We need a right-angle vacuum elbow for pump lines on process tools. Customers run them between chamber, valve and pump, and space behind the tools is tight, so they want to aim the turn in any direction when they clamp it up. Both ends must fit ISO-K DN 63 under ISO 1609: 95 mm outside, 12 mm thick, a 70 mm centring recess 4.5 mm deep, and claws bearing 10 mm behind the seal face between 80 and 90 mm diameter. Some sites bolt to ISO-F with a loose collar, which pulls on a 3 mm wire ring centred 4.5 mm behind the seal face. It has to drop into existing 2.5 inch lines, so each port axis sits 101.6 mm (4 in) from the other seal face, within 0.8 mm, and the faces are square within half a degree.

It should hold 1e-8 mbar, leak less than 1e-9 mbar l/s of helium, and take the atmosphere from outside with a factor of four. Lines get baked at 150 °C and sometimes carry spent process gas, so nothing inside may flake, corrode or trap gas. I want at least 140 l/s of air in molecular flow, by the usual long-tube formula from seal face to seal face. Fitters hang valves off these, so allow 50 N m of bending at either end. Keep it under 1.3 kg, because it's often fitted overhead with one hand.

We'll sell about 1,000 a year, as a mid-priced product: sound and clean, but no luxury. We have what any vacuum fabricator has: welding, machining, sheet and tube work, cleaning and finishing, plus outside foundries, forges, press shops and metal merchants.

## Design

**What the line asks of the elbow**

The two ends and the 101.6 mm legs are fixed. What remains is how the gas turns the corner, how the ends are joined to that passage, and how thick everything is.

There are three load cases:

- Atmosphere outside and vacuum inside, 0.1 MPa.
- 50 N m of bending from a hung valve, at either end.
- A bake at 150 °C, where most glues and soft solders turn weak.

Process gas and outgassing point to bare austenitic stainless steel. I take 316L throughout, because its low carbon keeps the weld zones resistant to corrosion.

**Turning the gas through 90 degrees**

Conductance in l/s is 12 d³ / l, with d and l in centimetres.

| Option | At this size | Verdict |
|---|---|---|
| Two straight tubes, mitred | The path is 2 × 101.6 = 203 mm; with a 60.4 mm bore that gives 130 l/s. It adds a third vacuum weld. | Misses 140 l/s |
| Bored from a solid block | A 149 × 149 × 95 mm block weighs about 17 kg, nearly all of it turned to chips | Too costly |
| Cast elbow with machined ends | Needs a pattern and a core, and any porosity may leak | Poor fit for 1,000 a year |
| Bent tube with a flange at each end | The path is 162 mm, giving 163 l/s, with two vacuum welds | Chosen |

**Choosing the tube**

The nearest size to 2.5 inch that we stock is 65 mm. A 60.3 mm tube with the same 2.3 mm wall has a 55.7 mm bore and gives only 128 l/s. A 76.1 mm tube in a socket with 0.6 mm play leaves 1.65 mm of metal inside the claws' 80 mm band, too little for a hub.

The wall is 2.3 mm, so the bore is 60.4 mm. A 1.65 mm wall would save about 0.15 kg, but our bender wrinkles it at this radius. A 3 mm wall would add about 0.16 kg and use up the whole mass allowance.

**Spending the whole leg on the bend**

The tube end sits 6.35 mm behind the seal face. That leaves 101.6 − 6.35 = 95.25 mm, and I give all of it to the centre-line radius, which is 1.47 tube diameters.

The alternative is a straight length at each end, which would fit a socket more easily. With 30 mm straights the radius drops to 65 mm, or one diameter, and the inside of the bend must shorten by half instead of by a third. So the finished tube is a pure quarter arc.

The outside of the bend thins to about 2.3 × 95.25 / 127.75 = 1.7 mm.

**Joining tube to flange without trapping gas**

An outside fillet weld is easy to reach, but it leaves the socket gap open to the vacuum, where it traps gas and dirt. I weld from inside instead.

- Each flange has a thin lip between the centring recess and the tube socket. The tube's square end seats on it.
- The lip bore is 60.4 mm, flush with the tube, so the whole wall seats and both edges melt together without filler.
- The lip is 6.35 − 4.5 = 1.85 mm thick, 0.8 of the tube wall.
- The socket gap stays open to the air, so helium can reach the back of the weld in a leak test.

The socket is 65.6 mm in diameter and 5.65 mm deep. The play is needed because the tube starts curving at its seat. On the inside of the bend the gap closes from 0.3 mm to about 0.06 mm near the mouth; on the outside it opens to 0.42 mm.

**Where 50 N m goes**

I assume the weld fuses 1.5 mm deep, on a mean radius of 30.95 mm.

- Weld: 50,000 / (π × 30.95² × 1.5) = 11 MPa.
- Lip, the weakest section: the pull is 50,000 / (π × 30.95²) = 16.6 N per mm of seam. It acts 1.85 mm inside the socket wall, on a lip 1.85 mm thick: 16.6 × 1.85 × 6 / 1.85² = 54 MPa.
- Tube, taken as 1.7 mm thick all round: 50,000 / (π × 31.65² × 1.7) = 9.3 MPa. Flattening of the bend may triple that.

316L yields at about 170 MPa cold, and somewhat lower at bake temperature.

**One flange for claws and collars**

There are no bolt holes, so the elbow can be turned to any direction before clamping. The claw groove in the back is 2 mm deep, which puts its floor 10 mm behind the seal face. It runs from 78 to 90 mm diameter; the extra 1 mm on the inner radius gives the claws room, and the hub is still 6.2 mm thick. The outer wall of the groove stops claws slipping off.

A half-round groove of 1.5 mm radius in the rim takes the collar's wire ring. The same flange serves both ends.

**Making 1,000 a year**

| Piece | Count | Material | Process | What it asks of the shape |
|---|---|---|---|---|
| Bent tube | 1 | 316L, 65 × 2.3 mm | Mandrel bent with a clamp length at each end, sawn back to the arc, deburred, satin finished | One radius; square ends |
| Flange | 2 | 316L hollow bar | Back turned, claw groove milled, seal face turned last | Groove 6 mm wide for an end mill; all vacuum-side features open to the front |

Hollow bar saves cutting most of the 60 mm bore from solid 2,000 times a year. Forging dies would still leave every working face to be machined. The seal face comes last so that no later machining marks it, and turning gives it a circular lay that the O-ring can seal on.

Nothing in the elbow is bought in but tube and bar. Centring rings, O-rings, claws and collars belong to the line.

**Putting it together**

1. Round the tube ends on a plug, try them in a socket and degrease all three pieces.
2. Lay one flange seal face down in a right-angle jig and lower the tube onto its lip.
3. Push the second flange onto the free end.
4. Clamp, tack inside and check both legs and the angle.
5. Run one continuous TIG weld inside each port.
6. Remove heat tint, passivate, wash, dry, leak test and cap.

**Check against the brief**

| Target | Verdict |
|---|---|
| ISO-K DN 63 ends, ISO-F collar | Met: 95 × 12 mm, recess 70 × 4.5 mm, claws at 10 mm, wire ring at 4.5 mm |
| Aim in any direction | Met: no bolt holes |
| Legs 101.6 ± 0.8 mm, square within 0.5° | Nominal 101.6 mm and 90°; weld pull to be tested |
| 140 l/s | Met: 12 × 6.04³ / 16.2 = 163 l/s |
| Atmosphere, factor of 4 | Met: a round tube 1.7 mm thick buckles at about 80 bar; halved for ovality, 40 bar |
| 50 N m | Met by calculation: 54 MPa in the lip; weld depth to be proved on cut samples |
| 1e-8 mbar, helium below 1e-9 mbar l/s | To be tested |
| Bake at 150 °C | Met for the all-316L elbow; the line's seals must suit |
| No flaking, corrosion or trapped gas | Flaking and trapped gas: met, with no coating and no crevice on the vacuum side; corrosion by each process gas to be tested |
| Under 1.3 kg | Met: under 1.2 kg |
| Mid-priced | Not costed |

**What I accept**

- The wall is heavier than vacuum needs, for the sake of bending.
- Having no straight ends costs two sawn-off clamp lengths per elbow and leaves only 0.06 mm at the tight side of the socket, so the ends must be rounded before fit-up.
- The lip is thinner than the wall, so the welder must keep the heat on the tube side.
- This is a vacuum part and is not rated for internal pressure.

design.py (build123d, millimetres) builds the pieces and their assembly, and ends with product, the parts list, where each made piece names the folder of its shop programs. Its other words: bodies: what moves as one, the first standing still; joins: how the copies of a body hold; order: each copy with the way it comes from, and how far; part_of: the larger machine; yearly: how many are made in a year; spec: the ratings, loads, sizes and flows of such a product.

FILE: design.py
"""90 degree radius vacuum elbow, DN 63 ISO-K: a bent 316L tube welded into two turned flanges."""
from build123d import *


MATERIAL = "stainless steel 316L"

# Tube
TUBE_D = 65  # nearest stock size to 2.5 inch tube
WALL = 2.3
BEND_R = 3.75 * IN
BEND_ANGLE = 90

# Flange: ISO 1609, ISO-K DN 63
FLANGE_D = 95
FLANGE_T = 12
RIM_CHAMFER = 0.7
RECESS_D = 70  # takes the ISO63 centring ring
RECESS_DEPTH = 4.5
RECESS_CHAMFER = 0.3
CLAW_OUT_D = 90  # groove for ISO-K claw clamps
CLAW_IN_D = 78
CLAW_DEPTH = 2  # the claws bear 10 behind the seal face
RING_R = 1.5  # groove for the 3 mm wire ring of an ISO-F bolt collar
RING_Z = 4.5
EDGE_BREAK = 0.2  # on both grooves

# Weld socket
LIP_D = TUBE_D - 2 * WALL  # flush with the bore, so that the whole wall seats
SEAT_Z = 0.25 * IN  # seal face to tube end
SOCKET_D = TUBE_D + 0.6  # clears the curve of the tube, and vents the root of the weld to the air
SOCKET_CHAMFER = 0.2

LEG = BEND_R + SEAT_Z  # port axis to the other seal face: the 4 inches of inch-tube elbows, not the metric 88


def make_flange():
    """Seal face on z = 0, tube socket upward."""
    with BuildPart() as flange:
        with BuildSketch():
            Circle(FLANGE_D / 2)
        extrude(amount=FLANGE_T)
        chamfer(flange.edges().filter_by(GeomType.CIRCLE), RIM_CHAMFER)

        # Centring recess, weld lip and tube socket
        with BuildSketch(Plane.XZ):
            Polygon(
                (0, 0),
                (RECESS_D / 2 + RECESS_CHAMFER, 0),
                (RECESS_D / 2, RECESS_CHAMFER),
                (RECESS_D / 2, RECESS_DEPTH),
                (LIP_D / 2, RECESS_DEPTH),
                (LIP_D / 2, SEAT_Z),
                (SOCKET_D / 2, SEAT_Z),
                (SOCKET_D / 2, FLANGE_T - SOCKET_CHAMFER),
                (SOCKET_D / 2 + SOCKET_CHAMFER, FLANGE_T),
                (0, FLANGE_T),
                align=None,
            )
        revolve(axis=Axis.Z, mode=Mode.SUBTRACT)

        # Claw groove in the back
        with BuildSketch(Plane.XY.offset(FLANGE_T)):
            Circle(CLAW_OUT_D / 2)
            Circle(CLAW_IN_D / 2, mode=Mode.SUBTRACT)
        extrude(amount=-CLAW_DEPTH, mode=Mode.SUBTRACT)
        chamfer(flange.edges(Select.LAST).group_by(Axis.Z)[-1], EDGE_BREAK)

        # Wire ring groove in the rim
        with Locations((0, 0, RING_Z)):
            Torus(FLANGE_D / 2, RING_R, mode=Mode.SUBTRACT)
        chamfer(flange.edges(Select.LAST).sort_by(SortBy.LENGTH)[-2:], EDGE_BREAK)
    return flange.part


def make_tube():
    """Starts at the origin along +Z and bends toward +Y. The ends stay square, for welding without filler."""
    with BuildPart() as tube:
        with BuildSketch():
            Circle(TUBE_D / 2)
            Circle(TUBE_D / 2 - WALL, mode=Mode.SUBTRACT)
        revolve(axis=Axis((0, BEND_R, 0), (-1, 0, 0)), revolution_arc=BEND_ANGLE)
    return tube.part


if __name__ == "__main__":
    flange = make_flange()
    assembly = Compound(children=[
        Location((0, 0, 0)) * flange,  # Flange-1
        Location((0, 0, SEAT_Z)) * make_tube(),  # Bent tube-1
        Location((0, LEG, LEG), (BEND_ANGLE, 0, 0)) * flange,  # Flange-2
    ])

COPIES = ["Flange-1", "Bent tube-1", "Flange-2"]

product = {
    "name": "90 degree radius vacuum elbow, DN 63 ISO-K",
    "yearly": 1000,
    "part_of": "vacuum line",  # claws hold it there; centring rings, O-rings and claws are sold apart
    "pieces": {
        "Flange": {"folder": "flange", "material": MATERIAL, "finish": "stainless steel"},
        "Bent tube": {"folder": "bent_tube", "material": MATERIAL, "finish": "satin stainless steel"},
    },
    "bodies": {"elbow": COPIES},
    # One continuous TIG weld inside each port, lip to tube end, without filler; the beads aren't drawn
    "joins": [["Bent tube-1", "Flange-1", "weld"], ["Bent tube-1", "Flange-2", "weld"]],
    "order": [
        {"put": ["Flange-1"]},
        {"put": ["Bent tube-1"], "from": [0, 0, 1], "travel": 20},
        {"put": ["Flange-2"], "from": [0, 1, 0], "travel": 20},
    ],
    "spec": {
        "mates": [
            ["Flange-1", "ISO-K63 flange", [0, 0, 0], [0, 0, -1]],
            ["Flange-2", "ISO-K63 flange", [0, LEG, LEG], [0, 1, 0]],
        ],
        "vacuum": COPIES,
        "wetted": COPIES,
        "mbar": 1e-8,  # with FKM seals
        "bar": 1,  # the atmosphere, from outside
        "bake_c": 150,
        "range_c": [-20, 180],
        "flows": [{"of": "gas", "bar": 1, "in": [0, 0, SEAT_Z], "out": [0, BEND_R, LEG], "bore": 60}],
        "size": [FLANGE_D, LEG + FLANGE_D / 2, LEG + FLANGE_D / 2],
        "grams": 1140,
    },
}
